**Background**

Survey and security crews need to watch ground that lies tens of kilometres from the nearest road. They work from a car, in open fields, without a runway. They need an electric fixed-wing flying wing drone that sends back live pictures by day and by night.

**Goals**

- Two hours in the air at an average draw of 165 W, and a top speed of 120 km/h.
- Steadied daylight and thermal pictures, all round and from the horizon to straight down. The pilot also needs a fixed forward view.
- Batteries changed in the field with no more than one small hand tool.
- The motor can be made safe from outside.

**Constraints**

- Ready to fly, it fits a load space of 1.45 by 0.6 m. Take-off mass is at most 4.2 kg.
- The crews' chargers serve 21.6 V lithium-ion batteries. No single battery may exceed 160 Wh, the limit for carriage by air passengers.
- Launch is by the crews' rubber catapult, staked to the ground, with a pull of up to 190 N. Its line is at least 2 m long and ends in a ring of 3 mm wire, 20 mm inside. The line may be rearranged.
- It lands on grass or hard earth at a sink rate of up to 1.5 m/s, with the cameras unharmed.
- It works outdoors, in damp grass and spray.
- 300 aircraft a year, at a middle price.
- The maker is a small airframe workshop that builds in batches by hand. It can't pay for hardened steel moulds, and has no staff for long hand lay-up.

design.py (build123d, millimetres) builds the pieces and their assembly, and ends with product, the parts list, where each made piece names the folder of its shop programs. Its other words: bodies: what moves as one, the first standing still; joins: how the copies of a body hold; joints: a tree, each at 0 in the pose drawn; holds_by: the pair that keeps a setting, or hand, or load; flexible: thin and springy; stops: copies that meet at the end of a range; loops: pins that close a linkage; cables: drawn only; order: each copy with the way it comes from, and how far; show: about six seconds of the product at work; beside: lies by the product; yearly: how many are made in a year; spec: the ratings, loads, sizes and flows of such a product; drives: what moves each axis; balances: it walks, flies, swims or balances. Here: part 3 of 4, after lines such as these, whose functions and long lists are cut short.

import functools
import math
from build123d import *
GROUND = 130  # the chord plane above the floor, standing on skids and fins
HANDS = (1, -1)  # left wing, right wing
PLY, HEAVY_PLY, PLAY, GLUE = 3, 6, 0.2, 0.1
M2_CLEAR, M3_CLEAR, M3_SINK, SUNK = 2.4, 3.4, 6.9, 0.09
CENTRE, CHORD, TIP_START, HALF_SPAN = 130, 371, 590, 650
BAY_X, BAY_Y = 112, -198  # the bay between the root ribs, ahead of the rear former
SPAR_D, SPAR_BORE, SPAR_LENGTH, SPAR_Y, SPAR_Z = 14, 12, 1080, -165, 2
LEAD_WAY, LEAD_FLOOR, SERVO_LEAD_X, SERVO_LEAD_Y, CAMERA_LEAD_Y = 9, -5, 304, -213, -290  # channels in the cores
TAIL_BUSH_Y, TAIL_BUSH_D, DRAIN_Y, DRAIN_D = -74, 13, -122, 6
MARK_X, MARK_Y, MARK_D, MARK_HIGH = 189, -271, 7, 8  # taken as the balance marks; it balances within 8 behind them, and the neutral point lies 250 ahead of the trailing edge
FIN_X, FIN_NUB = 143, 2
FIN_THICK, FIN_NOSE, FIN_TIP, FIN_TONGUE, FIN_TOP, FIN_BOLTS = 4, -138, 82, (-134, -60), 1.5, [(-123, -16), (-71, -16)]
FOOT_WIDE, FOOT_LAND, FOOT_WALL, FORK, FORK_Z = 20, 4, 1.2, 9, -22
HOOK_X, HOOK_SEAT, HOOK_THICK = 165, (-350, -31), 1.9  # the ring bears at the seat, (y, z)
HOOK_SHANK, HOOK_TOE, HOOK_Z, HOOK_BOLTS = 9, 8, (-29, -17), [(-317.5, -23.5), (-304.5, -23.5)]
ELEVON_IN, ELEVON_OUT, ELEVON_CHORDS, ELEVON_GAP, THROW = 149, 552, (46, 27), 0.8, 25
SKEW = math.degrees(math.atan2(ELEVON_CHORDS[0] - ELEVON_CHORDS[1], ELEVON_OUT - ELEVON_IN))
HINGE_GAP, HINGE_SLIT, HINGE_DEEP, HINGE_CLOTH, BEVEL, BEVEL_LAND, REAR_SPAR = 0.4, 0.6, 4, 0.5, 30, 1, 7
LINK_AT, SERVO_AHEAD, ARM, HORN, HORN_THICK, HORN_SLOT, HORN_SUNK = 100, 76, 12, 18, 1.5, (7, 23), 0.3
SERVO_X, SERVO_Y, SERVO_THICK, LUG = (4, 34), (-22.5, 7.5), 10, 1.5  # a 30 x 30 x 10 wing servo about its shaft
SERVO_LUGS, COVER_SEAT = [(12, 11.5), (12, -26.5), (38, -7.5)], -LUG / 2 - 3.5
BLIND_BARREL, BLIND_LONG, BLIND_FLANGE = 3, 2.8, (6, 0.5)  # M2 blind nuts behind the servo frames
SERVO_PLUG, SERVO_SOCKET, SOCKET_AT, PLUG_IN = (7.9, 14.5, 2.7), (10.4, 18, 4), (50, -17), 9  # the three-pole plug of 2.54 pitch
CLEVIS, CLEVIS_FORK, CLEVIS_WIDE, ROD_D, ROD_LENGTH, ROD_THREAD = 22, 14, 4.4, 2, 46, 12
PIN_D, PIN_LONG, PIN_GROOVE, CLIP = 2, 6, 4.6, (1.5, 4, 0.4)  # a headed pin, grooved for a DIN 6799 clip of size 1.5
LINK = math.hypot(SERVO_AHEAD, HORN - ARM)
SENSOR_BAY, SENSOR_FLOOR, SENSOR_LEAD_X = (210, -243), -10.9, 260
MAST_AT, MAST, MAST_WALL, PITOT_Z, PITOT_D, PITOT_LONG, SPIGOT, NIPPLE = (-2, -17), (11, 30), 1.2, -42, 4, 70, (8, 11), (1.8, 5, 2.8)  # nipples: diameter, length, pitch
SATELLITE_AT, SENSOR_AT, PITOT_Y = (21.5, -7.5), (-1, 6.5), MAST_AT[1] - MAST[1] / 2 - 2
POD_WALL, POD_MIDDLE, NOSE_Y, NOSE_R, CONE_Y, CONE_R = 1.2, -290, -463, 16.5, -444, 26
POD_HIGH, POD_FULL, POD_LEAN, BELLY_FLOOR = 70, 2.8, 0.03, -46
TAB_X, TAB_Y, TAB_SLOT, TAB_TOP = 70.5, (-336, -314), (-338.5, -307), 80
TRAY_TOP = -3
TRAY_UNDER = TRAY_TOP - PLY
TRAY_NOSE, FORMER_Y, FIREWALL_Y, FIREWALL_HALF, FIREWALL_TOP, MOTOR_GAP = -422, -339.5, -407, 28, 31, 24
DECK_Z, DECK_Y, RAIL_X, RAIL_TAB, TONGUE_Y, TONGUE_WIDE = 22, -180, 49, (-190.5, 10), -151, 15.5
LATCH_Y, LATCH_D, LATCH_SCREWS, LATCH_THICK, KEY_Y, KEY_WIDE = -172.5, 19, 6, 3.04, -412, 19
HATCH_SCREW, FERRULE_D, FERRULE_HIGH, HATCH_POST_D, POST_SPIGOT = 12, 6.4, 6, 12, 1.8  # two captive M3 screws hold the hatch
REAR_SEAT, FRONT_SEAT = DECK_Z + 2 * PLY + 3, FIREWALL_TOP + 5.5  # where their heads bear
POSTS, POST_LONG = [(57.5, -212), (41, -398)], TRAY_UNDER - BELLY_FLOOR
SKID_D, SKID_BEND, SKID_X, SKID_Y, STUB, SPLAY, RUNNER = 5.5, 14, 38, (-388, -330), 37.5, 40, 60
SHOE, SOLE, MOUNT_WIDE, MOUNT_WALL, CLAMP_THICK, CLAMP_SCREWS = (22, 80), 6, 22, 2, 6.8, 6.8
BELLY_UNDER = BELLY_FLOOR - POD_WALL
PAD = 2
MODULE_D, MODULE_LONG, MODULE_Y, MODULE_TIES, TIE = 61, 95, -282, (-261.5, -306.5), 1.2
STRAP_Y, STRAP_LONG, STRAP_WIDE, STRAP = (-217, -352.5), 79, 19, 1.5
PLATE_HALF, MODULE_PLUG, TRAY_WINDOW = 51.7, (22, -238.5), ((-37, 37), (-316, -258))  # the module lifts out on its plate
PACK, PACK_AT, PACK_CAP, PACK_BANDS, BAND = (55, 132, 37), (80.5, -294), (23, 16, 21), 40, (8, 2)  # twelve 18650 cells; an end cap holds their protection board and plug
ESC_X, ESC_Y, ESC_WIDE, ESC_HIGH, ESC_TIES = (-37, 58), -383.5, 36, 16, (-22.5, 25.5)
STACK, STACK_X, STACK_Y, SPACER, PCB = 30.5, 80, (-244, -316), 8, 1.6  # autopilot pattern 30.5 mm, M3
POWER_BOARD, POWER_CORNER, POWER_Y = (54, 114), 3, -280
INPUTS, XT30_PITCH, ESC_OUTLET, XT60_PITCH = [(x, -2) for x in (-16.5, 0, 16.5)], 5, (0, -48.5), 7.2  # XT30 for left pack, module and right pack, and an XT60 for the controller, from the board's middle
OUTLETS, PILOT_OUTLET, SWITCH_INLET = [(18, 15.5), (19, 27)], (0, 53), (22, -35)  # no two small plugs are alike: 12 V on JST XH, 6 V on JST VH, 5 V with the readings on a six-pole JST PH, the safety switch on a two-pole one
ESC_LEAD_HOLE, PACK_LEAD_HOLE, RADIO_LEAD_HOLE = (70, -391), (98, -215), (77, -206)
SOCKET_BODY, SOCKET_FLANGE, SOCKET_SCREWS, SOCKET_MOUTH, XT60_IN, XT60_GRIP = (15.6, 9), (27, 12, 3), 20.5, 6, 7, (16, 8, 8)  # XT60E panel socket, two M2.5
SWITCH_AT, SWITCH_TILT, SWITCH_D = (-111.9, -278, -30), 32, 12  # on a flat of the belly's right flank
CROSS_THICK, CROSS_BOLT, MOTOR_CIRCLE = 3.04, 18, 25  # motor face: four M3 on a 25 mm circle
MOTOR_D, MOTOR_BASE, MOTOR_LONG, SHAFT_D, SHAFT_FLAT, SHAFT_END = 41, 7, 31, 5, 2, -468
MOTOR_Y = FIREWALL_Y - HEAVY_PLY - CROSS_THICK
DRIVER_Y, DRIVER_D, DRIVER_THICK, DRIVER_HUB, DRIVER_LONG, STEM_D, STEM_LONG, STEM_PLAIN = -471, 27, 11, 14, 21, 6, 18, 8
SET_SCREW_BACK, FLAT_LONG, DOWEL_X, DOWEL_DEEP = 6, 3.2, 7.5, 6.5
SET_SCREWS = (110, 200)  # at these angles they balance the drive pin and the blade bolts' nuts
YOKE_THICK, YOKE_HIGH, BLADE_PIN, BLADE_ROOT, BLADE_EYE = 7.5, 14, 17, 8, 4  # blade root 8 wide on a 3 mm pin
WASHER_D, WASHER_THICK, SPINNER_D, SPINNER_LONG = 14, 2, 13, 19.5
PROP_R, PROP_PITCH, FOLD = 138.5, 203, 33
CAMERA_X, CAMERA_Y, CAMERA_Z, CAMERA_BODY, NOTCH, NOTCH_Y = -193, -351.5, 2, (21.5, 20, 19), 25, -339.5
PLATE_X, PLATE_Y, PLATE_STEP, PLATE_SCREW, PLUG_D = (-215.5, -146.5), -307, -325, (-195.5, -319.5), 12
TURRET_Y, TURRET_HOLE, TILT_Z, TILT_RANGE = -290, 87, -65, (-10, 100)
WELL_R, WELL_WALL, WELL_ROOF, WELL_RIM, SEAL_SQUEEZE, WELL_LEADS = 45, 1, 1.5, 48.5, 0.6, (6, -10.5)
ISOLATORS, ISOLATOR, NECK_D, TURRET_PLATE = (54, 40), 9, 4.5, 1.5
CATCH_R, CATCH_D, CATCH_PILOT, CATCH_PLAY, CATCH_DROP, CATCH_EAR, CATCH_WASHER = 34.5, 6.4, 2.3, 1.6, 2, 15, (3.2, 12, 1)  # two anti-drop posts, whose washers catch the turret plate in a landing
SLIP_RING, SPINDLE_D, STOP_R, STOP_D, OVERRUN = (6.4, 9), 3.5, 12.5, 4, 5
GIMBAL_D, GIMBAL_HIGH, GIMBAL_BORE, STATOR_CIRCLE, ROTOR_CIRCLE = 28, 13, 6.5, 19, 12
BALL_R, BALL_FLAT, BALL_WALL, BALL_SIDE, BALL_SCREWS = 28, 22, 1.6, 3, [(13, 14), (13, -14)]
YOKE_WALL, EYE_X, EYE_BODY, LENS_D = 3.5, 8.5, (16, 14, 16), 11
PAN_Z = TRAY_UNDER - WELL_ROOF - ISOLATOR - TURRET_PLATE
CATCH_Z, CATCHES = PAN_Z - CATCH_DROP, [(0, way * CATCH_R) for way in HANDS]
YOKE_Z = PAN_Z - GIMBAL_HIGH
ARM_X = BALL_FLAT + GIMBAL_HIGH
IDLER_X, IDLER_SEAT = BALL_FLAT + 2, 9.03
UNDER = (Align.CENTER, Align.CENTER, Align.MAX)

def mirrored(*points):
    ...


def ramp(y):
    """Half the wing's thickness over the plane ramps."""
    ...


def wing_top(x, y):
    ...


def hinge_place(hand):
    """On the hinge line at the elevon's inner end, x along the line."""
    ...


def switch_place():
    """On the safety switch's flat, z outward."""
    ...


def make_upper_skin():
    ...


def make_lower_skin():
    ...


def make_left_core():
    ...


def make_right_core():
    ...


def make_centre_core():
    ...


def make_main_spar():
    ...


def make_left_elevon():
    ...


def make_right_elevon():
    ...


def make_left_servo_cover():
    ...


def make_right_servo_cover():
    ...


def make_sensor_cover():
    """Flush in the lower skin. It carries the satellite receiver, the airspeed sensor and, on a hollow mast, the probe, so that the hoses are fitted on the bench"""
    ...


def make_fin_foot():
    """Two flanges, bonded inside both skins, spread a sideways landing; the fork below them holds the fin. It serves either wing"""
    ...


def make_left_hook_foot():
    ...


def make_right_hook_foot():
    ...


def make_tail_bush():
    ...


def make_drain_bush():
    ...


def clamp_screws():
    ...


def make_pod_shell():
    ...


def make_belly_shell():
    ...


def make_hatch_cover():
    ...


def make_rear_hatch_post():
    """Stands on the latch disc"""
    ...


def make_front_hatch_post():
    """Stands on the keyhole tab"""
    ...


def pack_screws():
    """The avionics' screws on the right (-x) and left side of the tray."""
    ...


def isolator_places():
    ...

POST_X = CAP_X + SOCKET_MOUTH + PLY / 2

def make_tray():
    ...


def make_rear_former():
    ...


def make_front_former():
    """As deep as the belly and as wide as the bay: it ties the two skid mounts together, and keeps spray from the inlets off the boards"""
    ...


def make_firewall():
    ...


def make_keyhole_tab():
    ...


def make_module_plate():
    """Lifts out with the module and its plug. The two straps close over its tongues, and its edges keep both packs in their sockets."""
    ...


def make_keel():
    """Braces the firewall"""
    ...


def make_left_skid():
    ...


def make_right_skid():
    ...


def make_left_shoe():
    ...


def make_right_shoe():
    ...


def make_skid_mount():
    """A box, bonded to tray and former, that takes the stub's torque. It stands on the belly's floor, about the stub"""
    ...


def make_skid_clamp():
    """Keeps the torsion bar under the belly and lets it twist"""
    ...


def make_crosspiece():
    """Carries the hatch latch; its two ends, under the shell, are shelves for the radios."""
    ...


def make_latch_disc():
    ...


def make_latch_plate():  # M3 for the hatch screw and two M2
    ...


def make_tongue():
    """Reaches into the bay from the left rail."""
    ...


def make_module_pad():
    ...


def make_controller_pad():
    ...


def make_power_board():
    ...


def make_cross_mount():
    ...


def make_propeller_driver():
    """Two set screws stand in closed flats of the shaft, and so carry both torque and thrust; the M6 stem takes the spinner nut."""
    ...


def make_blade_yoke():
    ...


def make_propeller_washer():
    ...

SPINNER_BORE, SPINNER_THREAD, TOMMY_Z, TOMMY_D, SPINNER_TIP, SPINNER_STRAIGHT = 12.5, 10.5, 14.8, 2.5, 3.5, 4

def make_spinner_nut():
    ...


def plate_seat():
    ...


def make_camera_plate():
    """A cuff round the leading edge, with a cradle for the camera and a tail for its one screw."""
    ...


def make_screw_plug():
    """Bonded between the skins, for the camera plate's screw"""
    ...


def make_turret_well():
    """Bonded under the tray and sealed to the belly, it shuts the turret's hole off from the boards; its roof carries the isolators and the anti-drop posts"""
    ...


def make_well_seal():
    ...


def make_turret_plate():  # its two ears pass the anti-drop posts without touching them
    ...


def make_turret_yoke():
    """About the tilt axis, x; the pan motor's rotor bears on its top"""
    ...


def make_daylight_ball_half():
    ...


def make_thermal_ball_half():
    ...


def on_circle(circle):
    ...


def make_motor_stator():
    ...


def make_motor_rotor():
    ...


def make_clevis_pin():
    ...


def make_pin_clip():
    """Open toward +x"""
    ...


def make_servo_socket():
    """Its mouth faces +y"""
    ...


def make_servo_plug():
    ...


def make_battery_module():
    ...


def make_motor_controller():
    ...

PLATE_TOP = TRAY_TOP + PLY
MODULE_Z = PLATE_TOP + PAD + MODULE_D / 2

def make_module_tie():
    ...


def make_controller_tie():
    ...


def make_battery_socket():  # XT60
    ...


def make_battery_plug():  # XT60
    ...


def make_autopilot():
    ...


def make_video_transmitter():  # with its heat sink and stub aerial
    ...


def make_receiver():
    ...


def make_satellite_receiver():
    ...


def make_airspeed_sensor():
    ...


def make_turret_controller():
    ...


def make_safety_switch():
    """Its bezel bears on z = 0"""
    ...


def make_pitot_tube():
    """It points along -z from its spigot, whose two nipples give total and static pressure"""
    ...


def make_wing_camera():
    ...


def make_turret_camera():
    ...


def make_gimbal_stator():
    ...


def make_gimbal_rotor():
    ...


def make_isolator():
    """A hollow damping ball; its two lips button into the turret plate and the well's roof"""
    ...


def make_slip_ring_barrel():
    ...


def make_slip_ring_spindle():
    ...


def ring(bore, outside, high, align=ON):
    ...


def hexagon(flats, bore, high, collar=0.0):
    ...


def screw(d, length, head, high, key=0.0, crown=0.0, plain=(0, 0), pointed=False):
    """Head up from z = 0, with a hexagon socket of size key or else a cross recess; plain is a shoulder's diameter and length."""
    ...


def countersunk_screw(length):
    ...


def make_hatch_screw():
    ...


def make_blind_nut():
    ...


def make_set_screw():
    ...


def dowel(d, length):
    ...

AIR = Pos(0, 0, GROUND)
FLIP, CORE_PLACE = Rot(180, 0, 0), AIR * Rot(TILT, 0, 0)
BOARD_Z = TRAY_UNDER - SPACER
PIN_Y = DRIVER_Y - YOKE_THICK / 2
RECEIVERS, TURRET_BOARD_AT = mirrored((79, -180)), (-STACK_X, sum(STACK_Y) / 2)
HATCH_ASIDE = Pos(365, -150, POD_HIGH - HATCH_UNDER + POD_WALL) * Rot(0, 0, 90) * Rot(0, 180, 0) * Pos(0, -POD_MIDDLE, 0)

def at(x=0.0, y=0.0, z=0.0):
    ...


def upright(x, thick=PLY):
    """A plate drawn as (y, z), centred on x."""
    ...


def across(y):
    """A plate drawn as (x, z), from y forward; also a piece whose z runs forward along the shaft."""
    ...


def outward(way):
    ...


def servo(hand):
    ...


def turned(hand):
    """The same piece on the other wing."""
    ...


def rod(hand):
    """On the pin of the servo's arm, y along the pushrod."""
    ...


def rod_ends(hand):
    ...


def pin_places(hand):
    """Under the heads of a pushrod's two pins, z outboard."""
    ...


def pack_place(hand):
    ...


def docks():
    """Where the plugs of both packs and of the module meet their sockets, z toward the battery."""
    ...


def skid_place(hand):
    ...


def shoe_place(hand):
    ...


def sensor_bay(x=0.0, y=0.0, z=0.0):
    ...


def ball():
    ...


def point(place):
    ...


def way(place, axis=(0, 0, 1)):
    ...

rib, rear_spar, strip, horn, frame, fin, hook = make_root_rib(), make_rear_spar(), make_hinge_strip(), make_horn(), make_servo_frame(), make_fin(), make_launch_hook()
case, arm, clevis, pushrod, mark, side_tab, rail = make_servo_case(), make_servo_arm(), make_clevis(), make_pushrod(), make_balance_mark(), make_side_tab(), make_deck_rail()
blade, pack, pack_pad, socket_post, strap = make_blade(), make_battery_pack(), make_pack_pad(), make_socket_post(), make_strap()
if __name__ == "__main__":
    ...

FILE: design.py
    fin_foot, mount, clamp, servo_socket, servo_plug, clip = make_fin_foot(), make_skid_mount(), make_skid_clamp(), make_servo_socket(), make_servo_plug(), make_pin_clip()
    module_tie, controller_tie, socket, plug, receiver = make_module_tie(), make_controller_tie(), make_battery_socket(), make_battery_plug(), make_receiver()
    stator, rotor, eye, isolator, motor_screw, set_screw = make_gimbal_stator(), make_gimbal_rotor(), make_turret_camera(), make_isolator(), countersunk_screw(8), make_set_screw()
    button, bolt, blade_bolt = screw(3, 6, 5.7, 1.65, 2, 1.35), screw(3, 14, 5.5, 3, 2.5), screw(3, YOKE_HIGH + 5, 6.5, 3, 2.5, 0.6)
    small, longer, tapping = screw(2, 6, 4, 1.6, crown=0.85), screw(2, 8, 4, 1.6, crown=0.85), screw(2.2, 9.5, 4.2, 1.8, crown=0.75, pointed=True)
    washer, lock_nut, rod_nut, pin = ring(3.2, 7, 0.5), hexagon(5.5, 3, 2.4, 1.6), hexagon(4, 2, 1.6), make_clevis_pin()
    blind_nut, hatch_screw, socket_screw = make_blind_nut(), make_hatch_screw(), screw(2.5, 6, 4.7, 1.4, 1.5, 1.15)
    spacer, post, spacer_screw = hexagon(5.5, 3, SPACER), hexagon(5.5, 3, POST_LONG), countersunk_screw(6)
    insert, clamp_screw, fork_bolts = ring(3, 4, 4, UNDER), screw(3, 12, 5.7, 1.65, 2, 1.35), [at(hand * x, y, z) * outward(hand) for hand in HANDS for x, holes in ((FIN_X, FIN_BOLTS), (HOOK_X, HOOK_BOLTS)) for y, z in holes]
    long_tapping, catch_washer, catches = screw(2.9, 13, 5.6, 2.4, crown=1, pointed=True), ring(*CATCH_WASHER), [at(x, TURRET_Y + y, CATCH_Z) * FLIP for x, y in CATCHES]
    hinge_middle = (ELEVON_OUT - ELEVON_IN) / 2 / math.cos(math.radians(SKEW))
    cross_bolts = [(a * CROSS_BOLT, b * CROSS_BOLT) for a in HANDS for b in HANDS]
    hub, pan, tilt = across(DRIVER_Y), at(0, TURRET_Y, PAN_Z) * FLIP, ball() * Pos(ARM_X, 0, 0) * outward(-1)
    idler = ball() * Pos(-IDLER_X - 1, 0, 0) * outward(-1)
    camera = at(CAMERA_X, CAMERA_Y, CAMERA_Z)

    assembly = Compound(children=[
        at(z=TRAY_UNDER) * make_tray(),  # Tray-1
        across(FORMER_Y) * make_front_former(),  # Front former-1
        across(BAY_Y) * make_rear_former(),  # Rear former-1
        across(FIREWALL_Y) * make_firewall(),  # Firewall-1
        upright(0, HEAVY_PLY) * make_keel(),  # Keel-1
        *[at(hand * SKID_X, SKID_Y[0], BELLY_FLOOR) * mount for hand in HANDS],  # Skid mount
        *[at(x, y, BELLY_FLOOR) * FLIP * insert for x, y in clamp_screws()],  # Clamp insert
        *[upright(hand * (BAY_X + PLY / 2)) * rib for hand in HANDS],  # Root rib
        at(0, SPAR_Y, SPAR_Z) * outward(1) * make_main_spar(),  # Main spar-1
        CORE_PLACE * make_centre_core(),  # Centre core-1
        CORE_PLACE * make_left_core(),  # Left core-1
        CORE_PLACE * make_right_core(),  # Right core-1
        *[AIR * turned(hand) * rear_spar for hand in HANDS],  # Rear spar
        *[servo(hand) * Pos(0, 0, (LUG + PLY) / 2) * turned(hand) * Pos(0, 0, -PLY / 2) * frame for hand in HANDS],  # Servo frame
        *[servo(hand) * Pos(hand * x, y, LUG / 2 + PLY) * blind_nut for hand in HANDS for x, y in SERVO_LUGS],  # Blind nut
        sensor_bay(z=LUG / 2) * frame,  # Servo frame-3
        *[sensor_bay(x, y, LUG / 2 + PLY) * blind_nut for x, y in SERVO_LUGS],  # Blind nut
        *[servo(hand) * Pos(hand * SOCKET_AT[0], SOCKET_AT[1], (LUG - SERVO_SOCKET[2]) / 2) * servo_socket for hand in HANDS],  # Servo socket
        *[servo(hand) * Pos(hand * SOCKET_AT[0], SOCKET_AT[1], (LUG - SERVO_SOCKET[2]) / 2) * servo_plug for hand in HANDS],  # Servo plug
        *[at(hand * FIN_X) * fin_foot for hand in HANDS],  # Fin foot
        at(HOOK_X) * make_left_hook_foot(),  # Left hook foot-1
        at(-HOOK_X) * make_right_hook_foot(),  # Right hook foot-1
        at(*PLATE_SCREW) * make_screw_plug(),  # Screw plug-1
        AIR * make_upper_skin(),  # Upper skin-1
        AIR * make_lower_skin(),  # Lower skin-1
        at(0, TAIL_BUSH_Y, 0.4 - ramp(TAIL_BUSH_Y)) * make_tail_bush(),  # Tail bush-1
        at(0, DRAIN_Y) * make_drain_bush(),  # Drain bush-1
        *[at(hand * MARK_X, MARK_Y, wing_top(MARK_X, MARK_Y) + 0.2) * mark for hand in HANDS],  # Balance mark
        *[upright(hand * FIN_X, FIN_THICK) * fin for hand in HANDS],  # Fin
        *[AIR * hinge_place(hand) * Pos(hand * hinge_middle, 0, -HINGE_CLOTH / 2) * strip for hand in HANDS],  # Hinge strip
        AIR * make_left_elevon(),  # Left elevon-1
        AIR * make_right_elevon(),  # Right elevon-1
        *[AIR * hinge_place(hand) * Plane.YZ.offset(hand * LINK_AT - HORN_THICK / 2).location * horn for hand in HANDS],  # Horn
        *[servo(hand) * turned(hand) * case for hand in HANDS],  # Servo case
        *[servo(hand) * Rot(0, 0, 90 - 90 * hand) * arm for hand in HANDS],  # Servo arm
        *[rod(hand) * Pos(0, (LINK + ROD_LENGTH) / 2, 0) * Rot(90, 0, 0) * pushrod for hand in HANDS],  # Pushrod
        *[end * clevis for hand in HANDS for end in rod_ends(hand)],  # Clevis
        *[end * Pos(0, CLEVIS, 0) * Rot(-90, 0, 0) * rod_nut for hand in HANDS for end in rod_ends(hand)],  # Rod nut
        *[place * pin for hand in HANDS for place in pin_places(hand)],  # Clevis pin
        *[place * Pos(0, 0, PIN_GROOVE) * Rot(0, 0, 90 + 90 * hand) * clip for hand in HANDS for place in pin_places(hand)],  # Pin clip
        servo(1) * make_left_servo_cover(),  # Left servo cover-1
        servo(-1) * make_right_servo_cover(),  # Right servo cover-1
        *[servo(hand) * Pos(hand * x, y, COVER_SEAT) * FLIP * longer for hand in HANDS for x, y in SERVO_LUGS],  # Servo screw
        sensor_bay() * make_sensor_cover(),  # Sensor cover-1
        sensor_bay(*SATELLITE_AT, SENSOR_FLOOR) * make_satellite_receiver(),  # Satellite receiver-1
        sensor_bay(*SENSOR_AT, SENSOR_FLOOR) * make_airspeed_sensor(),  # Airspeed sensor-1
        sensor_bay(MAST_AT[0], PITOT_Y, PITOT_Z) * Rot(-90, 0, 0) * make_pitot_tube(),  # Pitot tube-1
        *[sensor_bay(x, y, COVER_SEAT) * FLIP * longer for x, y in SERVO_LUGS],  # Servo screw
        *[upright(hand * RAIL_X) * rail for hand in HANDS],  # Deck rail
        at(z=DECK_Z) * make_crosspiece(),  # Crosspiece-1
        at(0, LATCH_Y, DECK_Z + PLY) * make_latch_disc(),  # Latch disc-1
        at(0, LATCH_Y, DECK_Z - LATCH_THICK) * make_latch_plate(),  # Latch plate-1
        *[at(hand * LATCH_SCREWS, LATCH_Y, DECK_Z + 2 * PLY) * longer for hand in HANDS],  # Latch screw
        at(0, TONGUE_Y, DECK_Z) * make_tongue(),  # Tongue-1
        at(0, KEY_Y, FIREWALL_TOP - PLY - 2.4) * Rot(0, 0, 90) * hexagon(5.5, 3, 2.4),  # Hatch nut-1
        at(0, KEY_Y, FIREWALL_TOP - PLY) * make_keyhole_tab(),  # Keyhole tab-1
        *[upright(hand * TAB_X) * side_tab for hand in HANDS],  # Side tab
        *[upright(hand * POST_X) * socket_post for hand in HANDS],  # Socket post
        at(0, MOTOR_Y) * Rot(-90, 0, 0) * make_cross_mount(),  # Cross mount-1
        across(MOTOR_Y) * make_motor_stator(),  # Motor stator-1
        across(MOTOR_Y) * make_motor_rotor(),  # Motor rotor-1
        *[at(x, MOTOR_Y + CROSS_THICK - SUNK, z) * Rot(-90, 0, 0) * motor_screw for x, z in on_circle(MOTOR_CIRCLE)],  # Motor screw
        *[across(MOTOR_Y) * Pos(x, z) * bolt for x, z in cross_bolts],  # Mount bolt
        *[at(x, FIREWALL_Y, z) * Rot(-90, 0, 0) * washer for x, z in cross_bolts],  # Washer
        *[at(x, FIREWALL_Y + 0.5, z) * Rot(-90, 0, 0) * lock_nut for x, z in cross_bolts],  # Lock nut
        hub * make_propeller_driver(),  # Propeller driver-1
        *[hub * Pos(0, 0, -SET_SCREW_BACK) * Rot(0, 0, angle) * Rot(90, 0, 0) * Pos(0, 0, SHAFT_FLAT + 10) * set_screw for angle in SET_SCREWS],  # Set screw
        hub * Pos(-DOWEL_X, 0, -5) * dowel(2, 12),  # Drive pin-1
        hub * make_blade_yoke(),  # Blade yoke-1
        hub * Pos(0, 0, YOKE_THICK) * make_propeller_washer(),  # Propeller washer-1
        hub * Pos(0, 0, YOKE_THICK + WASHER_THICK) * make_spinner_nut(),  # Spinner nut-1
        *[hub * Rot(0, 0, angle) * Pos(BLADE_PIN, 0, YOKE_THICK / 2) * blade for angle in (0, 180)],  # Propeller blade
        *[at(hand * BLADE_PIN, PIN_Y, YOKE_HIGH / 2) * blade_bolt for hand in HANDS],  # Blade bolt
        *[at(hand * BLADE_PIN, PIN_Y, -YOKE_HIGH / 2) * FLIP * lock_nut for hand in HANDS],  # Lock nut
        at(2, ESC_Y, TRAY_TOP) * make_controller_pad(),  # Controller pad-1
        at(0, ESC_Y, TRAY_TOP + PAD) * make_motor_controller(),  # Motor controller-1
        *[at(0, ESC_Y) * Plane.YZ.offset(x).location * controller_tie for x in ESC_TIES],  # Controller tie
        *[across(y) * strap for y in STRAP_Y],  # Strap
        at(z=TRAY_TOP) * make_module_plate(),  # Module plate-1
        at(0, MODULE_Y + 3.5, PLATE_TOP) * make_module_pad(),  # Module pad-1
        at(0, MODULE_Y, MODULE_Z) * make_battery_module(),  # Battery module-1
        *[across(y) * Pos(0, MODULE_Z) * module_tie for y in MODULE_TIES],  # Module tie
        *[at(hand * BAY_X, PACK_AT[1] - PACK_BANDS, 9) * outward(-hand) * Rot(0, 0, 90) * pack_pad for hand in HANDS],  # Pack pad
        *[pack_place(hand) * pack for hand in HANDS],  # Battery pack
        *[dock * Pos(0, 0, -SOCKET_MOUTH) * socket for dock in docks()],  # Battery socket
        *[dock * Pos(hand * SOCKET_SCREWS / 2, 0, -SOCKET_MOUTH - PLY) * FLIP * socket_screw for dock in docks()[:2] for hand in HANDS],  # Socket screw
        *[docks()[2] * Pos(hand * SOCKET_SCREWS / 2, 0, 0) * socket_screw for hand in HANDS],  # Socket screw
        *[dock * plug for dock in docks()],  # Battery plug
        *[at(x, y, BOARD_Z) * spacer for x, y in pack_screws()],  # Board spacer
        *[at(x, y, BELLY_FLOOR) * post for x, y in mirrored(*POSTS)],  # Belly post
        at(0, TURRET_Y, TRAY_UNDER) * make_turret_well(),  # Turret well-1
        at(0, TURRET_Y, BELLY_FLOOR - SEAL_SQUEEZE) * make_well_seal(),  # Well seal-1
        *[at(x, y, PAN_Z + TURRET_PLATE) * isolator for x, y in isolator_places()],  # Isolator
        *[at(x, y, TRAY_TOP - SUNK) * spacer_screw for x, y in pack_screws()],  # Spacer screw
        *[at(x, y, TRAY_TOP) * button for x, y in mirrored(*POSTS)],  # Tray screw
        at(-STACK_X, STACK_Y[0], BOARD_Z) * turned(-1) * make_autopilot(),  # Autopilot-1
        at(-STACK_X, STACK_Y[1], BOARD_Z) * turned(-1) * make_video_transmitter(),  # Video transmitter-1
        at(STACK_X, POWER_Y, BOARD_Z) * turned(-1) * make_power_board(),  # Power board-1
        *[at(x, y, BOARD_Z - PCB) * FLIP * button for x, y in pack_screws()],  # Board screw
        *[at(x, y, DECK_Z + PLY) * receiver for x, y in RECEIVERS],  # Receiver
        at(*TURRET_BOARD_AT, TRAY_UNDER) * turned(-1) * make_turret_controller(),  # Turret controller-1
        at(0, TURRET_Y, PAN_Z) * make_turret_plate(),  # Turret plate-1
        *[place * catch_washer for place in catches],  # Catch washer
        *[place * Pos(0, 0, CATCH_WASHER[2]) * long_tapping for place in catches],  # Catch screw
        *[place * stator for place in (pan, tilt)],  # Gimbal stator
        *[place * rotor for place in (pan, tilt)],  # Gimbal rotor
        pan * Pos(0, 0, 0.5) * make_slip_ring_spindle(),  # Slip ring spindle-1
        pan * Pos(0, 0, 0.5) * make_slip_ring_barrel(),  # Slip ring barrel-1
        ball() * make_turret_yoke(),  # Turret yoke-1
        *[pan * Pos(x, y, -TURRET_PLATE) * FLIP * small for x, y in on_circle(STATOR_CIRCLE)],  # Gimbal screw
        *[pan * Pos(x, y, GIMBAL_HIGH + YOKE_WALL) * small for x, y in on_circle(ROTOR_CIRCLE)],  # Gimbal screw
        *[tilt * Pos(x, y, -YOKE_WALL) * FLIP * small for x, y in on_circle(STATOR_CIRCLE)],  # Gimbal screw
        *[tilt * Pos(x, y, GIMBAL_HIGH + BALL_SIDE) * small for x, y in on_circle(ROTOR_CIRCLE)],  # Gimbal screw
        ball() * make_daylight_ball_half(),  # Daylight ball half-1
        ball() * make_thermal_ball_half(),  # Thermal ball half-1
        ball() * Pos(EYE_X, 0, 0) * eye,  # Daylight camera-1
        ball() * Pos(-EYE_X, 0, 0) * eye,  # Thermal camera-1
        *[ball() * Pos(-3, y, z) * outward(-1) * tapping for y, z in BALL_SCREWS],  # Ball screw
        ball() * Pos(-BALL_FLAT, 0, 0) * outward(-1) * insert,  # Idler insert-1
        idler * ring(5.7, 9, 4),  # Idler outer ring-1
        idler * ring(4, 5.6, 4),  # Idler inner ring-1
        ball() * Pos(-BALL_FLAT - 8, 0, 0) * outward(-1) * screw(3, 11.5, 7, 2.5, 2, plain=(3.99, 8)),  # Idler pin-1
        AIR * make_camera_plate(),  # Camera plate-1
        camera * make_wing_camera(),  # Wing camera-1
        *[camera * Pos(hand * (NOTCH / 2 + 1.5), 4, 0) * outward(hand) * small for hand in HANDS],  # Camera screw
        at(*PLATE_SCREW, plate_seat()) * washer,  # Washer
        at(*PLATE_SCREW, plate_seat() + 0.5) * long_tapping,  # Plate screw-1
        AIR * make_pod_shell(),  # Pod shell-1
        AIR * make_belly_shell(),  # Belly shell-1
        AIR * switch_place() * make_safety_switch(),  # Safety switch-1
        AIR * switch_place() * Pos(0, 0, -POD_WALL) * FLIP * hexagon(14, SWITCH_D, 2),  # Switch nut-1
        *[at(x, y, BELLY_UNDER) * FLIP * button for x, y in mirrored(*POSTS)],  # Belly screw
        skid_place(1) * make_left_skid(),  # Left skid-1
        skid_place(-1) * make_right_skid(),  # Right skid-1
        shoe_place(1) * make_left_shoe(),  # Left shoe-1
        shoe_place(-1) * make_right_shoe(),  # Right shoe-1
        *[at(hand * SKID_X, sum(SKID_Y) / 2, BELLY_UNDER) * clamp for hand in HANDS],  # Skid clamp
        *[at(x, y, BELLY_UNDER - CLAMP_THICK) * FLIP * clamp_screw for x, y in clamp_screws()],  # Clamp screw
        *[upright(hand * HOOK_X, HOOK_THICK) * hook for hand in HANDS],  # Launch hook
        *[place * Pos(0, 0, FORK / 2) * bolt for place in fork_bolts],  # Mount bolt
        *[place * Pos(0, 0, -FORK / 2) * FLIP * washer for place in fork_bolts],  # Washer
        *[place * Pos(0, 0, -FORK / 2 - 0.5) * FLIP * lock_nut for place in fork_bolts],  # Lock nut
        HATCH_ASIDE * make_hatch_cover(),  # Hatch cover-1
        HATCH_ASIDE * Pos(0, LATCH_Y, DECK_Z + 2 * PLY) * make_rear_hatch_post(),  # Rear hatch post-1
        HATCH_ASIDE * Pos(0, KEY_Y, FIREWALL_TOP) * make_front_hatch_post(),  # Front hatch post-1
        *[HATCH_ASIDE * Pos(0, y, seat) * hatch_screw for y, seat in ((LATCH_Y, REAR_SEAT), (KEY_Y, FRONT_SEAT))],  # Hatch screw
    ])


# ---------------------------------------------------------------- the product

def copies(name, first, last=None):
    return [f"{name}-{n}" for n in range(first, (last or first) + 1)]


def made(name, material, finish, **more):
    return {name: {"folder": name.lower().replace(" ", "_"), "material": material, "finish": finish, **more}}


def thread(d, pitch, start, end, male=False):
    return {"male": male, "d": d, "pitch": pitch, "from": list(start), "to": list(end)}


def tapped(circle, d, pitch, z, to):
    return [thread(d, pitch, (x, y, z), (x, y, to)) for x, y in on_circle(circle)]


def glued(first, *others):
    return [[first, other, "glue"] for other in others]


def put(names, side=None, travel=None, **more):
    return {"put": [names] if isinstance(names, str) else names, **({"from": list(side), "travel": travel} if side else {}), **more}


def lead(d, finish, *points, body="airframe"):
    """A cable through points (x, y, z) above the chord plane; a fourth item is its direction there, and a name moves it on to another body."""
    through, stops = [], [p for p in points if not isinstance(p, str)]
    for p in points:
        if isinstance(p, str):
            body = p
            continue
        k = len(through)
        here, before, after = (Vector(*stops[min(max(i, 0), len(stops) - 1)][:3]) for i in (k, k - 1, k + 1))
        heading = Vector(*p[3]) if len(p) > 3 else sum(((b - a).normalized() for a, b in ((before, here), (here, after)) if (b - a).length), Vector())
        through.append([body, [p[0], p[1], p[2] + GROUND], [round(v, 3) for v in heading.normalized()]])
    return {"d": d, "finish": finish, "through": through}


def loom(d, finishes, *points, body="airframe"):
    """One core for each finish, bundled along the way of a lead."""
    middle, count = lead(d, None, *points, body=body)["through"], len(finishes)
    before, cores = Vector(middle[0][2]), [[] for _ in finishes]
    side = Plane(z_dir=before, origin=(0, 0, 0)).x_dir * (d / 2 / math.sin(math.pi / count))
    for on, place, heading in middle:
        now = Vector(heading)
        side, before = side - (before + now) * (side.dot(now) / (1 + before.dot(now))), now
        for k, wire in enumerate(cores):
            wire.append([on, [round(v, 2) for v in Vector(place) + side.rotate(Axis((0, 0, 0), now), 360 * k / count)], heading])
    return [{"d": d, "finish": finish, "through": wire} for finish, wire in zip(finishes, cores)]


UP, DOWN, AFT, FORE, LEFT, RIGHT = (0, 0, 1), (0, 0, -1), (0, 1, 0), (0, -1, 0), (1, 0, 0), (-1, 0, 0)
WING_GREY, POD_SILVER, BLACK, RED = "#a4a6a7 paint", "#c4c7cc paint", "black rubber", "#c0281e plastic"
ORANGE, DARK_METAL = "#d9731a plastic", "#1c1e20 anodised aluminium"
PAIR, TRIO = (RED, BLACK), (RED, BLACK, ORANGE)
BOARD_FACE, PILOT_Z = BOARD_Z - PCB, -18
SIDES = {1: "left", -1: "right"}
HOOK_FEET = ["Left hook foot-1", "Right hook foot-1"]
MOTOR = "brushless outrunner motor 4115, 550 rpm/V, 650 W, 6S, 5 mm shaft with two closed flats, in two ball bearings"
SERVO = "digital wing servo 30 x 30 x 10, 6 V, 0.55 N m, metal gears 300:1, ball bearing and potentiometer"
GIMBAL = "brushless gimbal motor 2305, 12 V, hollow shaft, ball bearings and magnetic encoder"
RING = "capsule slip ring 6.4 mm, 12 ways, 1 A a way, for video"
SWITCH = "latching push switch M12, IP67, 36 V 2 A, with O-ring"
POLES = ((1, RED), (-1, BLACK))


def spot(place, x, y, z, heading):
    """A point and a direction in a place's own axes, as a point of a lead."""
    return (*((place * Pos(x, y, z)).position - AIR.position), way(place, heading))


def outlet(x, y, heading=DOWN):
    """A plug on the power board, as the start or end of a cable."""
    return (STACK_X - x, POWER_Y + y, BOARD_FACE, heading)


def battery_leads(n, run):
    """Inside a battery to its plug, and from its socket, by the points run(pole), to its XT30 on the power board."""
    dock, (x, y) = docks()[n], INPUTS[(0, 2, 1)[n]]
    for pole, colour in POLES:
        pin, inlet = pole * XT60_PITCH / 2, outlet(x - pole * XT30_PITCH / 2, y, UP)
        cells = XT60_GRIP[2] + 6 if n < 2 else MODULE_Z - TRAY_TOP - math.sqrt((MODULE_D / 2) ** 2 - (MODULE_PLUG[0] + pin) ** 2)
        yield lead(3, colour, spot(dock, pin, 0, XT60_GRIP[2], UP), spot(dock, pin, 0, cells, UP))
        yield lead(3, colour, spot(dock, pin, 0, -2 * SOCKET_MOUTH, DOWN), *run(pole), (inlet[0], inlet[1] + 11, -40.5, FORE), (*inlet[:2], -29.5, UP), inlet)


def pack_drop(hand, pole):
    """From a pack's socket down through the tray. The right pack lies upside down, so its plus is the lower contact."""
    upper = hand * pole
    return [(hand * (100.5 + 2.2 * upper), PACK_LEAD_HOLE[1] - 3 - upper, z, DOWN) for z in (4, -16)]


def bay_way(y):
    """From the left root rib across the bay to the autopilot."""
    return [(104, y - 2, -12), (90, y, -15, RIGHT), (0, y, -15, RIGHT), (-62, y, -16, RIGHT), (-STACK_X + 2 * (y + 204), STACK_Y[0] + 18.5, PILOT_Z, FORE)]


def servo_leads(hand):
    """An extension lead from the autopilot to the socket in the servo's bay, and the servo's own lead to its plug."""
    z, (x, y), level = LEAD_FLOOR - 2.5, SOCKET_AT, (LUG - SERVO_SOCKET[2]) / 2
    run = [(SERVO_LEAD_X, SPAR_Y + 15, -3.8), (SERVO_LEAD_X, SPAR_Y + 8, z + 1.5, FORE), (SERVO_LEAD_X - 8, SPAR_Y, z, RIGHT), (CENTRE + 8, SPAR_Y, z, RIGHT), (CENTRE, SPAR_Y - 9, z, FORE),
           (CENTRE + 0.5, SERVO_LEAD_Y + 10, z - 1, FORE), (CENTRE - 7, SERVO_LEAD_Y + 2, z - 1, RIGHT), (BAY_X + 1, SERVO_LEAD_Y + 2, z - 1.5, RIGHT)]
    run = [(hand * p[0], *p[1:3], *((hand * w[0], *w[1:]) for w in p[3:])) for p in run]
    end = bay_way(-203) if hand > 0 else [(-107.5, -228, -15, FORE), (-STACK_X - 18.5, STACK_Y[0], PILOT_Z, LEFT)]
    bay, out = servo(hand), (hand, 0, 0)
    return [*loom(0.9, TRIO, spot(bay, hand * x, y - SERVO_SOCKET[1] / 2, level, FORE), *run, *end),
            *loom(0.9, TRIO, spot(bay, hand * SERVO_X[1], 3.5, -2.5, out), spot(bay, hand * (x - 5), 8, -2.5, out), spot(bay, hand * x, 3, -2, FORE), spot(bay, hand * x, y + SERVO_PLUG[1], level, FORE))]


def sensor_lead(aside, *start):
    y = SERVO_LEAD_Y + aside
    return loom(0.8, TRIO, *start, (SENSOR_LEAD_X - aside, y - 9, -8.5, AFT), (SENSOR_LEAD_X - 7, y, -8.5, RIGHT), (BAY_X + 1, y, -9, RIGHT), *bay_way(-205 + aside))


def turret_way(aside):
    """From the slip ring's barrel down the yoke's arm."""
    y = TURRET_Y + aside
    return [(0, y, PAN_Z - SLIP_RING[1] - 0.5, DOWN), (5, y, YOKE_Z - 2, LEFT), (26, y, YOKE_Z - 2, LEFT), (ARM_X + 5.5, y, YOKE_Z - 16, DOWN), (ARM_X + 5.5, y, TILT_Z + 5, DOWN)]


def well_way(aside):
    """From the turret's controller through the wall of the well."""
    y = TURRET_Y + WELL_LEADS[0] + aside
    return [(TURRET_BOARD_AT[0] + 11, y, TRAY_UNDER - 1.8, LEFT), (-WELL_R - 2, y, WELL_LEADS[1], LEFT), (2 - WELL_R, y, WELL_LEADS[1], LEFT)]


def linkage(hand):
    side, n = SIDES[hand], 1 if hand > 0 else 2
    axis = way(hinge_place(hand), LEFT)
    return [{"name": f"{side} elevon", "type": "hinge", "on": "airframe", "moves": f"{side} elevon", "at": point(AIR * hinge_place(hand) * Pos(hand * LINK_AT, 0)), "axis": axis, "range": [-THROW, THROW], "flexes": f"Hinge strip-{n}"},
            {"name": f"{side} servo", "type": "hinge", "on": "airframe", "moves": f"{side} arm", "at": point(servo(hand)), "axis": axis},
            {"name": f"{side} pushrod", "type": "hinge", "on": f"{side} arm", "moves": f"{side} rod", "at": point(rod(hand)), "axis": axis}]


def linkage_steps(hand):
    n, ends = (1, (1, 2)) if hand > 0 else (2, (3, 4))
    along, inboard, side = way(rod(hand), AFT), way(servo(hand), (-hand, 0, 0)), SIDES[hand].capitalize()
    back = [-v for v in along]
    return [put(f"Hinge strip-{n}", way(hinge_place(hand), AFT), 20),
            {"group": f"{side} surface", "steps": [put(f"{side} elevon-1"), put(f"Horn-{n}", DOWN, 20)]}, put(f"@{side} surface", AFT, 60),
            put([f"Servo case-{n}", f"Servo arm-{n}"], DOWN, 30), put(f"Servo plug-{n}", path=[[10 * v for v in way(servo(hand), AFT)], [0, 0, -30]]),
            {"group": f"{side} link", "steps": [put(f"Pushrod-{n}"), put(f"Rod nut-{ends[0]}", back, 15), put(f"Rod nut-{ends[1]}", along, 15), put(f"Clevis-{ends[0]}", back, 15), put(f"Clevis-{ends[1]}", along, 15)]},
            put(f"@{side} link", DOWN, 30), put(copies("Clevis pin", *ends), inboard, 10), put(copies("Pin clip", *ends), way(rod(hand), DOWN), 10),
            put(f"{side} servo cover-1", DOWN, 30), put(copies("Servo screw", 3 * n - 2, 3 * n), DOWN, 20)]


product = {
    "name": "Fixed-wing flying wing drone",
    "yearly": 300,
    "pieces": {
        **made("Upper skin", "ASA", WING_GREY), **made("Lower skin", "ASA", WING_GREY),

        **made("Pod shell", "ASA", POD_SILVER), **made("Belly shell", "ASA", POD_SILVER), **made("Hatch cover", "ASA", POD_SILVER),
        **{k: v for name in ("Left core", "Right core", "Centre core") for k, v in made(name, "foam", "#d9dde0 plastic").items()},
        **made("Left elevon", "spruce", WING_GREY), **made("Right elevon", "spruce", WING_GREY), **made("Rear spar", "spruce", "spruce"),
        **made("Hinge strip", "fabric", "#e8dcb8 plastic", flexible=True), **made("Horn", "phenolic laminate", "#4a3a28 plastic"), **made("Fin", "plywood", WING_GREY),
        **made("Turret plate", "phenolic laminate", "#4a3a28 plastic"), **{k: v for name in ("Left skid", "Right skid") for k, v in made(name, "spring steel", "zinc steel").items()},
        **{k: v for name in ("Tray", "Front former", "Rear former", "Firewall", "Keel", "Root rib", "Servo frame", "Deck rail", "Crosspiece", "Latch disc", "Tongue", "Keyhole tab", "Side tab", "Socket post", "Module plate")
           for k, v in made(name, "plywood", "maple").items()},
        **{k: v for name in ("Module pad", "Pack pad", "Controller pad", "Well seal") for k, v in made(name, "foam", BLACK).items()},
        **{k: v for name in ("Camera plate", "Left servo cover", "Right servo cover", "Sensor cover", "Drain bush") for k, v in made(name, "PA12", WING_GREY).items()},
        **{k: v for name in ("Turret yoke", "Daylight ball half", "Thermal ball half", "Screw plug", "Rear hatch post", "Front hatch post",
                                "Turret well", "Fin foot", "Left hook foot", "Right hook foot", "Skid mount", "Skid clamp", "Left shoe", "Right shoe") for k, v in made(name, "PA12", "#3c3e41 plastic").items()},
        **made("Pushrod", "stainless steel 304", "stainless steel", threads=[thread(ROD_D, 0.4, (0, 0, 0), (0, 0, ROD_THREAD), True), thread(ROD_D, 0.4, (0, 0, ROD_LENGTH), (0, 0, ROD_LENGTH - ROD_THREAD), True)]),
        **made("Launch hook", "stainless steel 304", "stainless steel"),
        **made("Tail bush", "aluminium 6061-T6", "#55585c anodised aluminium"), **made("Balance mark", "aluminium 6061-T6", WING_GREY),
        **made("Latch plate", "aluminium 6061-T6", "aluminium"), **made("Cross mount", "aluminium 6061-T6", DARK_METAL),
        **made("Propeller driver", "aluminium 7075-T6", "#1f2a63 anodised aluminium", threads=[thread(STEM_D, 1, (0, 0, STEM_LONG), (0, 0, STEM_PLAIN), True)]),
        **made("Blade yoke", "aluminium 7075-T6", DARK_METAL), **made("Propeller washer", "aluminium 6061-T6", "aluminium"),
        **made("Spinner nut", "aluminium 6061-T6", "#1f2a63 anodised aluminium", threads=[thread(STEM_D, 1, (0, 0, 0), (0, 0, SPINNER_THREAD))]),
        **made("Power board", "FR4", "green plastic"),
        "Main spar": {"bought": "carbon fibre tube 14 x 12, 1080 long", "material": "carbon fibre", "finish": "black plastic", "grams": 68},
        "Motor stator": {"bought": MOTOR, "finish": DARK_METAL, "grams": 92, "threads": tapped(MOTOR_CIRCLE, 3, 0.5, 0, MOTOR_BASE - 0.5)},
        "Motor rotor": {"bought": MOTOR, "finish": "#e4e4e6 paint", "grams": 68},
        "Propeller blade": {"bought": "folding propeller blade 11 x 8, glass-filled nylon, 8 mm root", "material": "PA6-GF30", "finish": "#1c1e20 plastic", "grams": 9},
        "Blade bolt": {"bought": "blade bolt M3 x 19, class 12.9, zinc flake coated, with plain shank", "material": "alloy steel 42CrMo4", "finish": "zinc steel", "grams": 1.7, "threads": [thread(3, 0.5, (0, 0, 0.8 - YOKE_HIGH), (0, 0, -YOKE_HIGH - 5), True)]},
        "Motor controller": {"bought": "brushless speed controller 6S 60 A with heat sink, and a brake that shorts the phases", "finish": "#8d9094 anodised aluminium", "grams": 75},
        "Servo case": {"bought": SERVO, "finish": "#2a2c30 plastic", "grams": 25}, "Servo arm": {"bought": SERVO, "finish": "white plastic", "grams": 2},
        "Clevis": {"bought": "steel clevis M2", "material": "stainless steel 304", "finish": "stainless steel", "grams": 1.5, "threads": [thread(ROD_D, 0.4, (0, CLEVIS, 0), (0, CLEVIS_FORK - 1, 0))]},
        "Battery module": {"bought": "lithium-ion battery 6S1P 18650, 21.6 V 3.5 Ah 75 Wh, with 10 A fuse, protection board and thermistor", "finish": "#2e3136 plastic", "grams": 330},
        "Battery pack": {"bought": "lithium-ion battery 6S2P 18650, 21.6 V 7 Ah 151 Wh, with 20 A fuse, protection board and thermistor", "finish": "#24509a plastic", "grams": 600},
        "Battery socket": {"bought": "XT60E panel socket 60 A, with two brass M2.5 nuts", "material": "PA6", "finish": "yellow plastic", "grams": 6,
                           "threads": [thread(2.5, 0.45, (hand * SOCKET_SCREWS / 2, 0, 0), (hand * SOCKET_SCREWS / 2, 0, SOCKET_FLANGE[2])) for hand in HANDS]},
        "Battery plug": {"bought": "XT60 plug 60 A", "material": "PA6", "finish": "yellow plastic", "grams": 4},
        "Strap": {"bought": "hook-and-loop strap 19 mm", "material": "fabric", "finish": "#2b3026 rubber", "grams": 4, "flexible": True},
        "Module tie": {"bought": "cable tie 3.6 x 300", "material": "PA6", "finish": "#0e0f11 plastic", "grams": 1.5, "flexible": True},
        "Controller tie": {"bought": "cable tie 2.5 x 150", "material": "PA6", "finish": "#0e0f11 plastic", "grams": 0.5, "flexible": True},
        "Autopilot": {"bought": "autopilot 30.5 mm with gyros, accelerometers, barometer and servo rail, 5 V 1.5 W", "finish": "#1d3f7a plastic", "grams": 14},
        "Video transmitter": {"bought": "digital video transmitter 30.5 mm with heat sink and aerial, 12 V 8 W", "finish": DARK_METAL, "grams": 30},
        "Receiver": {"bought": "control receiver module with ceramic aerial 5 V 0.5 W", "finish": "#20402c plastic", "grams": 3},
        "Satellite receiver": {"bought": "satellite receiver module with compass 5 V 0.3 W", "finish": "#c9b79a plastic", "grams": 14},
        "Airspeed sensor": {"bought": "airspeed sensor module 5 V", "finish": "#20402c plastic", "grams": 4},
        "Turret controller": {"bought": "two-axis gimbal controller module with video switch 12 V 3 W", "finish": "#20402c plastic", "grams": 6},
        "Safety switch": {"bought": SWITCH, "finish": "red plastic", "grams": 7, "threads": [thread(SWITCH_D, 0.75, (0, 0, -10), (0, 0, 0), True)]},
        "Switch nut": {"bought": "panel nut M12 x 0.75", "material": "stainless steel 304", "finish": "stainless steel", "threads": [thread(SWITCH_D, 0.75, (0, 0, 0), (0, 0, 2))]},
        "Pitot tube": {"bought": "pitot-static tube 4 mm, straight, with two hose nipples", "material": "aluminium 6061-T6", "finish": "aluminium", "grams": 3},
        "Wing camera": {"bought": "digital flight camera 21.5 mm with M12 lens, 12 V 1 W", "finish": "#3d403d plastic", "grams": 14,
                        "threads": [thread(2, 0.4, (hand * CAMERA_BODY[0] / 2, 4, 0), (hand * (CAMERA_BODY[0] / 2 - 4.5), 4, 0)) for hand in HANDS]},
        "Daylight camera": {"bought": "daylight camera module 16 mm with lens and gyro, 5 V 1 W", "finish": "#101216 plastic", "grams": 10},
        "Thermal camera": {"bought": "thermal camera core 16 mm with lens, 5 V 0.5 W", "finish": "#30202a plastic", "grams": 10},
        "Gimbal stator": {"bought": GIMBAL, "finish": DARK_METAL, "grams": 17, "threads": tapped(STATOR_CIRCLE, 2, 0.4, 0, 5.5)},
        "Gimbal rotor": {"bought": GIMBAL, "finish": DARK_METAL, "grams": 12, "threads": tapped(ROTOR_CIRCLE, 2, 0.4, GIMBAL_HIGH, GIMBAL_HIGH - 3.5)},
        "Isolator": {"bought": "hollow gimbal damping ball 10 x 9, silicone 30 Shore A, 1.2 N/mm", "material": "silicone", "finish": "#3a6fc0 rubber", "grams": 0.5},
        "Slip ring spindle": {"bought": RING, "finish": "#101216 plastic", "grams": 0.5}, "Slip ring barrel": {"bought": RING, "finish": "#101216 plastic", "grams": 1},
        "Servo socket": {"bought": "servo socket, three poles of 2.54 pitch, 3 A", "material": "PA6", "finish": "black plastic", "grams": 1},
        "Servo plug": {"bought": "servo plug, three poles of 2.54 pitch, 3 A", "material": "PA6", "finish": "black plastic", "grams": 0.5},
        "Clevis pin": {"bought": "clevis pin 2 x 6 with head and groove", "material": "stainless steel 304", "finish": "stainless steel"},
        "Board spacer": {"bought": "hexagon spacer M3 x 8", "material": "aluminium 6061-T6", "finish": "aluminium", "threads": [thread(3, 0.5, (0, 0, 0), (0, 0, SPACER))]},
        "Belly post": {"bought": "hexagon spacer M3 x 40", "material": "aluminium 6061-T6", "finish": "aluminium", "threads": [thread(3, 0.5, (0, 0, 0), (0, 0, POST_LONG))]},
        "Idler pin": {"bought": "shoulder screw 4 x 8, M3", "material": "stainless steel 304", "finish": "stainless steel", "threads": [thread(3, 0.5, (0, 0, -8), (0, 0, -11.5), True)]},
        "Hatch screw": {"bought": "captive panel screw M3 x 12 with nylon patch, in a ferrule", "material": "stainless steel 304", "finish": "stainless steel", "threads": [thread(3, 0.5, (0, 0, -4), (0, 0, -HATCH_SCREW), True)]},
        "Blind nut": {"bought": "flanged blind nut M2", "material": "mild steel S235", "finish": "zinc steel", "threads": [thread(2, 0.4, (0, 0, -BLIND_LONG), (0, 0, BLIND_FLANGE[1]))]},
        # Machine screws without a lock nut, the set screws and the spinner nut go in with thread lock; the belly and clamp screws, which touch ASA, have a nylon patch
        "Idler insert": {"bought": "INSERT M3x4"}, "Clamp insert": {"bought": "INSERT M3x4"}, "Idler outer ring": {"bought": "BEARING 684"}, "Idler inner ring": {"bought": "BEARING 684"},
        **{name: {"bought": "ISO7380 M3x6", "finish": "blackened steel"} for name in ("Tray screw", "Board screw", "Belly screw")}, "Clamp screw": {"bought": "ISO7380 M3x12"},
        "Gimbal screw": {"bought": "ISO7045 M2x6"}, "Camera screw": {"bought": "ISO7045 M2x6"}, "Latch screw": {"bought": "ISO7045 M2x8"}, "Servo screw": {"bought": "ISO7045 M2x8"},
        "Socket screw": {"bought": "ISO7380 M2.5x6", "finish": "blackened steel"}, "Ball screw": {"bought": "TAPPING 2.2x9.5"}, "Plate screw": {"bought": "TAPPING 2.9x13"},
        "Catch screw": {"bought": "TAPPING 2.9x13"}, "Catch washer": {"bought": "wide washer 3.2 x 12 x 1", "material": "mild steel S235", "finish": "zinc steel"},
        "Motor screw": {"bought": "ISO10642 M3x8"}, "Spacer screw": {"bought": "ISO10642 M3x6"}, "Mount bolt": {"bought": "ISO4762 M3x14"}, "Set screw": {"bought": "ISO4026 M3x10"},
        "Washer": {"bought": "ISO7089 M3"}, "Lock nut": {"bought": "ISO10511 M3"}, "Rod nut": {"bought": "ISO4032 M2"}, "Hatch nut": {"bought": "ISO4032 M3"},
        "Pin clip": {"bought": "DIN6799 1.5"}, "Drive pin": {"bought": "ISO2338 2x12"},
    },
    "bodies": {
        "airframe": ["Tray-1"],
        "propeller": ["Motor rotor-1", "Propeller driver-1", *copies("Set screw", 1, 2), "Drive pin-1", "Blade yoke-1", "Propeller washer-1", "Spinner nut-1", *copies("Blade bolt", 1, 2), *copies("Lock nut", 5, 6)],
        "first blade": ["Propeller blade-1"], "second blade": ["Propeller blade-2"],
        "left elevon": ["Left elevon-1", "Horn-1"], "left arm": ["Servo arm-1"], "left rod": ["Pushrod-1", *(c for name in ("Clevis", "Rod nut", "Clevis pin", "Pin clip") for c in copies(name, 1, 2))],
        "right elevon": ["Right elevon-1", "Horn-2"], "right arm": ["Servo arm-2"], "right rod": ["Pushrod-2", *(c for name in ("Clevis", "Rod nut", "Clevis pin", "Pin clip") for c in copies(name, 3, 4))],
        "yoke": ["Gimbal rotor-1", "Slip ring barrel-1", "Turret yoke-1", "Gimbal stator-2", *copies("Gimbal screw", 5, 12), "Idler outer ring-1"],
        "ball": ["Gimbal rotor-2", "Daylight ball half-1", "Thermal ball half-1", "Daylight camera-1", "Thermal camera-1", *copies("Gimbal screw", 13, 16), *copies("Ball screw", 1, 2), "Idler insert-1", "Idler inner ring-1", "Idler pin-1"],
    },
    "joins": [
        *glued("Tray-1", "Front former-1", "Rear former-1", "Firewall-1", "Keel-1", *copies("Root rib", 1, 2), *copies("Side tab", 1, 2), *copies("Socket post", 1, 2), *copies("Skid mount", 1, 2),
               "Turret well-1", "Controller pad-1", "Turret controller-1"),
        *glued("Keel-1", "Front former-1", "Firewall-1"), *glued("Firewall-1", "Keyhole tab-1", "Hatch nut-1"), *glued("Front former-1", *copies("Skid mount", 1, 2), *copies("Root rib", 1, 2)),
        *glued("Rear former-1", *copies("Root rib", 1, 2), *copies("Side tab", 1, 2), *copies("Socket post", 1, 2), "Centre core-1", "Crosspiece-1"),
        *glued("Root rib-1", "Pack pad-1"), *glued("Root rib-2", "Pack pad-2"), *glued("Turret well-1", "Well seal-1"), *glued("Left skid-1", "Left shoe-1"), *glued("Right skid-1", "Right shoe-1"),
        *glued("Module plate-1", "Module pad-1", "Battery plug-3"), *glued("Battery pack-1", "Battery plug-1"), *glued("Battery pack-2", "Battery plug-2"),
        *glued("Main spar-1", *copies("Root rib", 1, 2), "Centre core-1", "Left core-1", "Right core-1"),
        *glued("Left core-1", "Root rib-1", "Rear spar-1", "Servo frame-1", "Servo frame-3", "Fin foot-1", "Left hook foot-1", "Balance mark-1"),
        *glued("Right core-1", "Root rib-2", "Rear spar-2", "Servo frame-2", "Fin foot-2", "Right hook foot-1", "Balance mark-2", "Screw plug-1"),
        *glued("Centre core-1", *copies("Root rib", 1, 2), "Tail bush-1", "Drain bush-1"),
        *(join for name in ("Upper skin-1", "Lower skin-1") for join in glued(name, "Left core-1", "Right core-1", "Centre core-1", *copies("Root rib", 1, 2), *copies("Rear spar", 1, 2), "Screw plug-1", *copies("Fin foot", 1, 2), *HOOK_FEET)),
        *glued("Upper skin-1", "Lower skin-1", "Pod shell-1", *copies("Deck rail", 1, 2)),
        *glued("Servo frame-1", *copies("Blind nut", 1, 3), "Servo socket-1"), *glued("Servo frame-2", *copies("Blind nut", 4, 6), "Servo socket-2"), *glued("Servo frame-3", *copies("Blind nut", 7, 9)),
        *glued("Sensor cover-1", "Satellite receiver-1", "Airspeed sensor-1", "Pitot tube-1"),
        *glued("Crosspiece-1", *copies("Deck rail", 1, 2), "Latch disc-1", *copies("Receiver", 1, 2)), *glued("Deck rail-1", "Tongue-1"),
        *glued("Hinge strip-1", "Rear spar-1", "Left elevon-1"), *glued("Hinge strip-2", "Rear spar-2", "Right elevon-1"), *glued("Left elevon-1", "Horn-1"), *glued("Right elevon-1", "Horn-2"),
        *glued("Turret plate-1", "Slip ring spindle-1"), *glued("Gimbal rotor-1", "Slip ring barrel-1"), *glued("Hatch cover-1", "Rear hatch post-1", "Front hatch post-1"),
        *glued("Daylight ball half-1", "Daylight camera-1"), *glued("Thermal ball half-1", "Thermal camera-1"),
        *([f"Pin clip-{n}", f"Clevis pin-{n}", "snap"] for n in range(1, 5)), *([f"Isolator-{n}", held, "snap"] for n in range(1, 5) for held in ("Turret plate-1", "Turret well-1")),
        *([f"Clamp insert-{n}", f"Skid mount-{(n + 1) // 2}", "press"] for n in range(1, 5)), *([f"Servo plug-{n}", f"Servo socket-{n}", "press"] for n in (1, 2)),
        *([f"Battery plug-{n}", f"Battery socket-{n}", "press"] for n in range(1, 4)),
        ["Hatch screw-1", "Rear hatch post-1", "glue"], ["Hatch screw-2", "Front hatch post-1", "glue"],
        ["Drive pin-1", "Propeller driver-1", "press"], ["Idler insert-1", "Thermal ball half-1", "press"], ["Idler outer ring-1", "Turret yoke-1", "glue"], ["Idler inner ring-1", "Idler pin-1", "press"],
        *([band_copy, held, "tie"] for n in (1, 2) for band_copy, *helds in ((f"Strap-{n}", "Tray-1", "Module plate-1"), (f"Module tie-{n}", "Module plate-1", "Battery module-1"),
                                                                            (f"Controller tie-{n}", "Tray-1", "Motor controller-1")) for held in helds),
    ],
    "joints": [
        {"name": "propeller", "type": "hinge", "on": "airframe", "moves": "propeller", "at": point(at(0, MOTOR_Y - MOTOR_LONG / 2)), "axis": list(FORE)},
        # A level blade meets the pod at FOLD; an upright one folds on to about 60 degrees, clear of the ground
        *({"name": f"{which} blade fold", "type": "hinge", "on": "propeller", "moves": f"{which} blade", "at": point(at(hand * BLADE_PIN, PIN_Y)), "axis": [0, 0, hand], "range": [0, FOLD], "holds_by": "load"}
          for which, hand in zip(("first", "second"), HANDS)),
        *linkage(1), *linkage(-1),
        {"name": "optics pan", "type": "hinge", "on": "airframe", "moves": "yoke", "at": point(at(0, TURRET_Y, YOKE_Z)), "axis": list(UP)},
        {"name": "optics tilt", "type": "hinge", "on": "yoke", "moves": "ball", "at": point(ball()), "axis": list(LEFT), "range": list(TILT_RANGE)},
    ],
    "stops": [{"joint": f"{which} blade fold", "at": 0, "between": [f"Propeller blade-{n}", "Blade yoke-1"]} for n, which in enumerate(("first", "second"), 1)],
    "loops": [{"between": [f"{SIDES[hand]} rod", f"{SIDES[hand]} elevon"], "at": point(rod_ends(hand)[1]), "axis": way(hinge_place(hand), LEFT)} for hand in HANDS],
    "drives": [  # the motor is braked by its controller alone; a servo drives its elevon through the pushrod at 1.5 to 1
        {"joint": "propeller", "by": ["Motor stator-1", "Motor rotor-1"], "rated": 0.45, "peak": 0.65, "speed": 66000, "brake": False},
        *({"joint": f"{SIDES[hand]} elevon", "by": [f"Servo case-{n}", f"Servo arm-{n}"], "rated": 0.3, "peak": 0.75, "speed": 300, "brake": False} for n, hand in enumerate(HANDS, 1)),
        {"joint": "optics pan", "by": ["Gimbal stator-1", "Gimbal rotor-1"], "rated": 0.03, "peak": 0.05, "speed": 120, "brake": False},
        {"joint": "optics tilt", "by": ["Gimbal stator-2", "Gimbal rotor-2"], "rated": 0.03, "peak": 0.05, "speed": 120, "brake": False},
    ],
    "balances": True,
    "beside": ["Hatch cover-1", "Rear hatch post-1", "Front hatch post-1", *copies("Hatch screw", 1, 2)],
    # Rails: 21.6 V (25.2 full), 30 A at full throttle, from two packs and the module, each through its own fuse, XT60 and ideal diode, so that none charges another and an empty socket is dead.
    #   The power board measures the current and makes 5 V 2 A (autopilot, receivers, sensors), 6 V 3 A (servo rail) and 12 V 1.5 A (video transmitter, turret).
    #   The 6 V lead (AWG 20) ends in a JST VH plug of 10 A and the 12 V lead in a JST XH of 3 A, so that neither fits the other's socket.
    # Motor: three phase leads from the speed controller, which brakes it; throttle from the autopilot. The safety switch, worked from outside, opens the power board's FETs and so cuts the controller's supply.
    # Servos: an extension lead each from the autopilot's rail, under the spar, to a socket in the servo's bay. These leads, the wing camera's and the sensor bay's are laid in their open channels before the lower skin.
    # Turret: pan, tilt and the choice of camera come over a serial lead from the autopilot to the turret controller; the tilt motor, its encoder and both cameras are wired through the slip ring.
    # Video transmitter: pictures from the wing camera and the turret controller, and position and battery readings over a serial lead from the autopilot.
    # Receivers, satellite receiver and airspeed sensor: a keyed lead each to the autopilot.
    "cables": [
        *battery_leads(0, lambda pole: [*pack_drop(1, pole), (95 + 2.2 * pole, -238, -36)]),
        *battery_leads(1, lambda pole: [*pack_drop(-1, pole), (-84, -221 + 1.6 * pole, -35, LEFT), (10, -224 + 1.6 * pole, -40, LEFT), (54 + 2 * pole, -244 + pole, -40.5)]),
        *battery_leads(2, lambda pole: [(40 + 2 * pole, -241 + 1.6 * pole, -33, LEFT), (68 + 2 * pole, -250 + pole, -36)]),
        *(lead(3.5, colour, (ESC_X[1], ESC_Y - 7.5 + 3 * pole, 7, LEFT), (ESC_LEAD_HOLE[0], ESC_LEAD_HOLE[1] + 3 * pole, -5, DOWN), (75 - 2 * pole, -376, -20), (STACK_X - pole * XT60_PITCH / 2, -354, -20, AFT),
               (STACK_X - pole * XT60_PITCH / 2, POWER_Y + ESC_OUTLET[1], BOARD_FACE - 2.5, AFT)) for pole, colour in POLES),
        *(lead(3, colour, (ESC_X[0], ESC_Y + 7 + 3.4 * k, 5, RIGHT), (-58 - 2 * k, -376 + 3 * k, 5), (-68 - 3.2 * k, -396, 5, FORE), (-54 - k, -419 - 2.5 * k, 3 + k), (-36, -424 - 1.5 * k, 2 + 2 * k, LEFT), (1.5 - MOTOR_D / 2, MOTOR_Y - 4, 3.2 * k, LEFT))
          for k, colour in ((-1, BLACK), (0, ORANGE), (1, RED))),
        *loom(0.9, (ORANGE, BLACK), (-STACK_X + 18.5, STACK_Y[0] - 6, PILOT_Z, LEFT), (-30, -236, -22), (10, -228, -22, LEFT), (46, -252, -22), (49.5, TURRET_Y, -22, FORE), (52, -322, -27), (68, -343, -25, FORE), (66, -370, -20),
              (70, -383, -8, UP), (70, -383, 1, UP), (ESC_X[1], ESC_Y + 4, 9, RIGHT)),
        *loom(1.2, TRIO, outlet(*PILOT_OUTLET), (68, -223, -31), (0, -216, -20, RIGHT), (-40, -226, -19), (-STACK_X + 18.5, STACK_Y[0] + 2, PILOT_Z, RIGHT)),
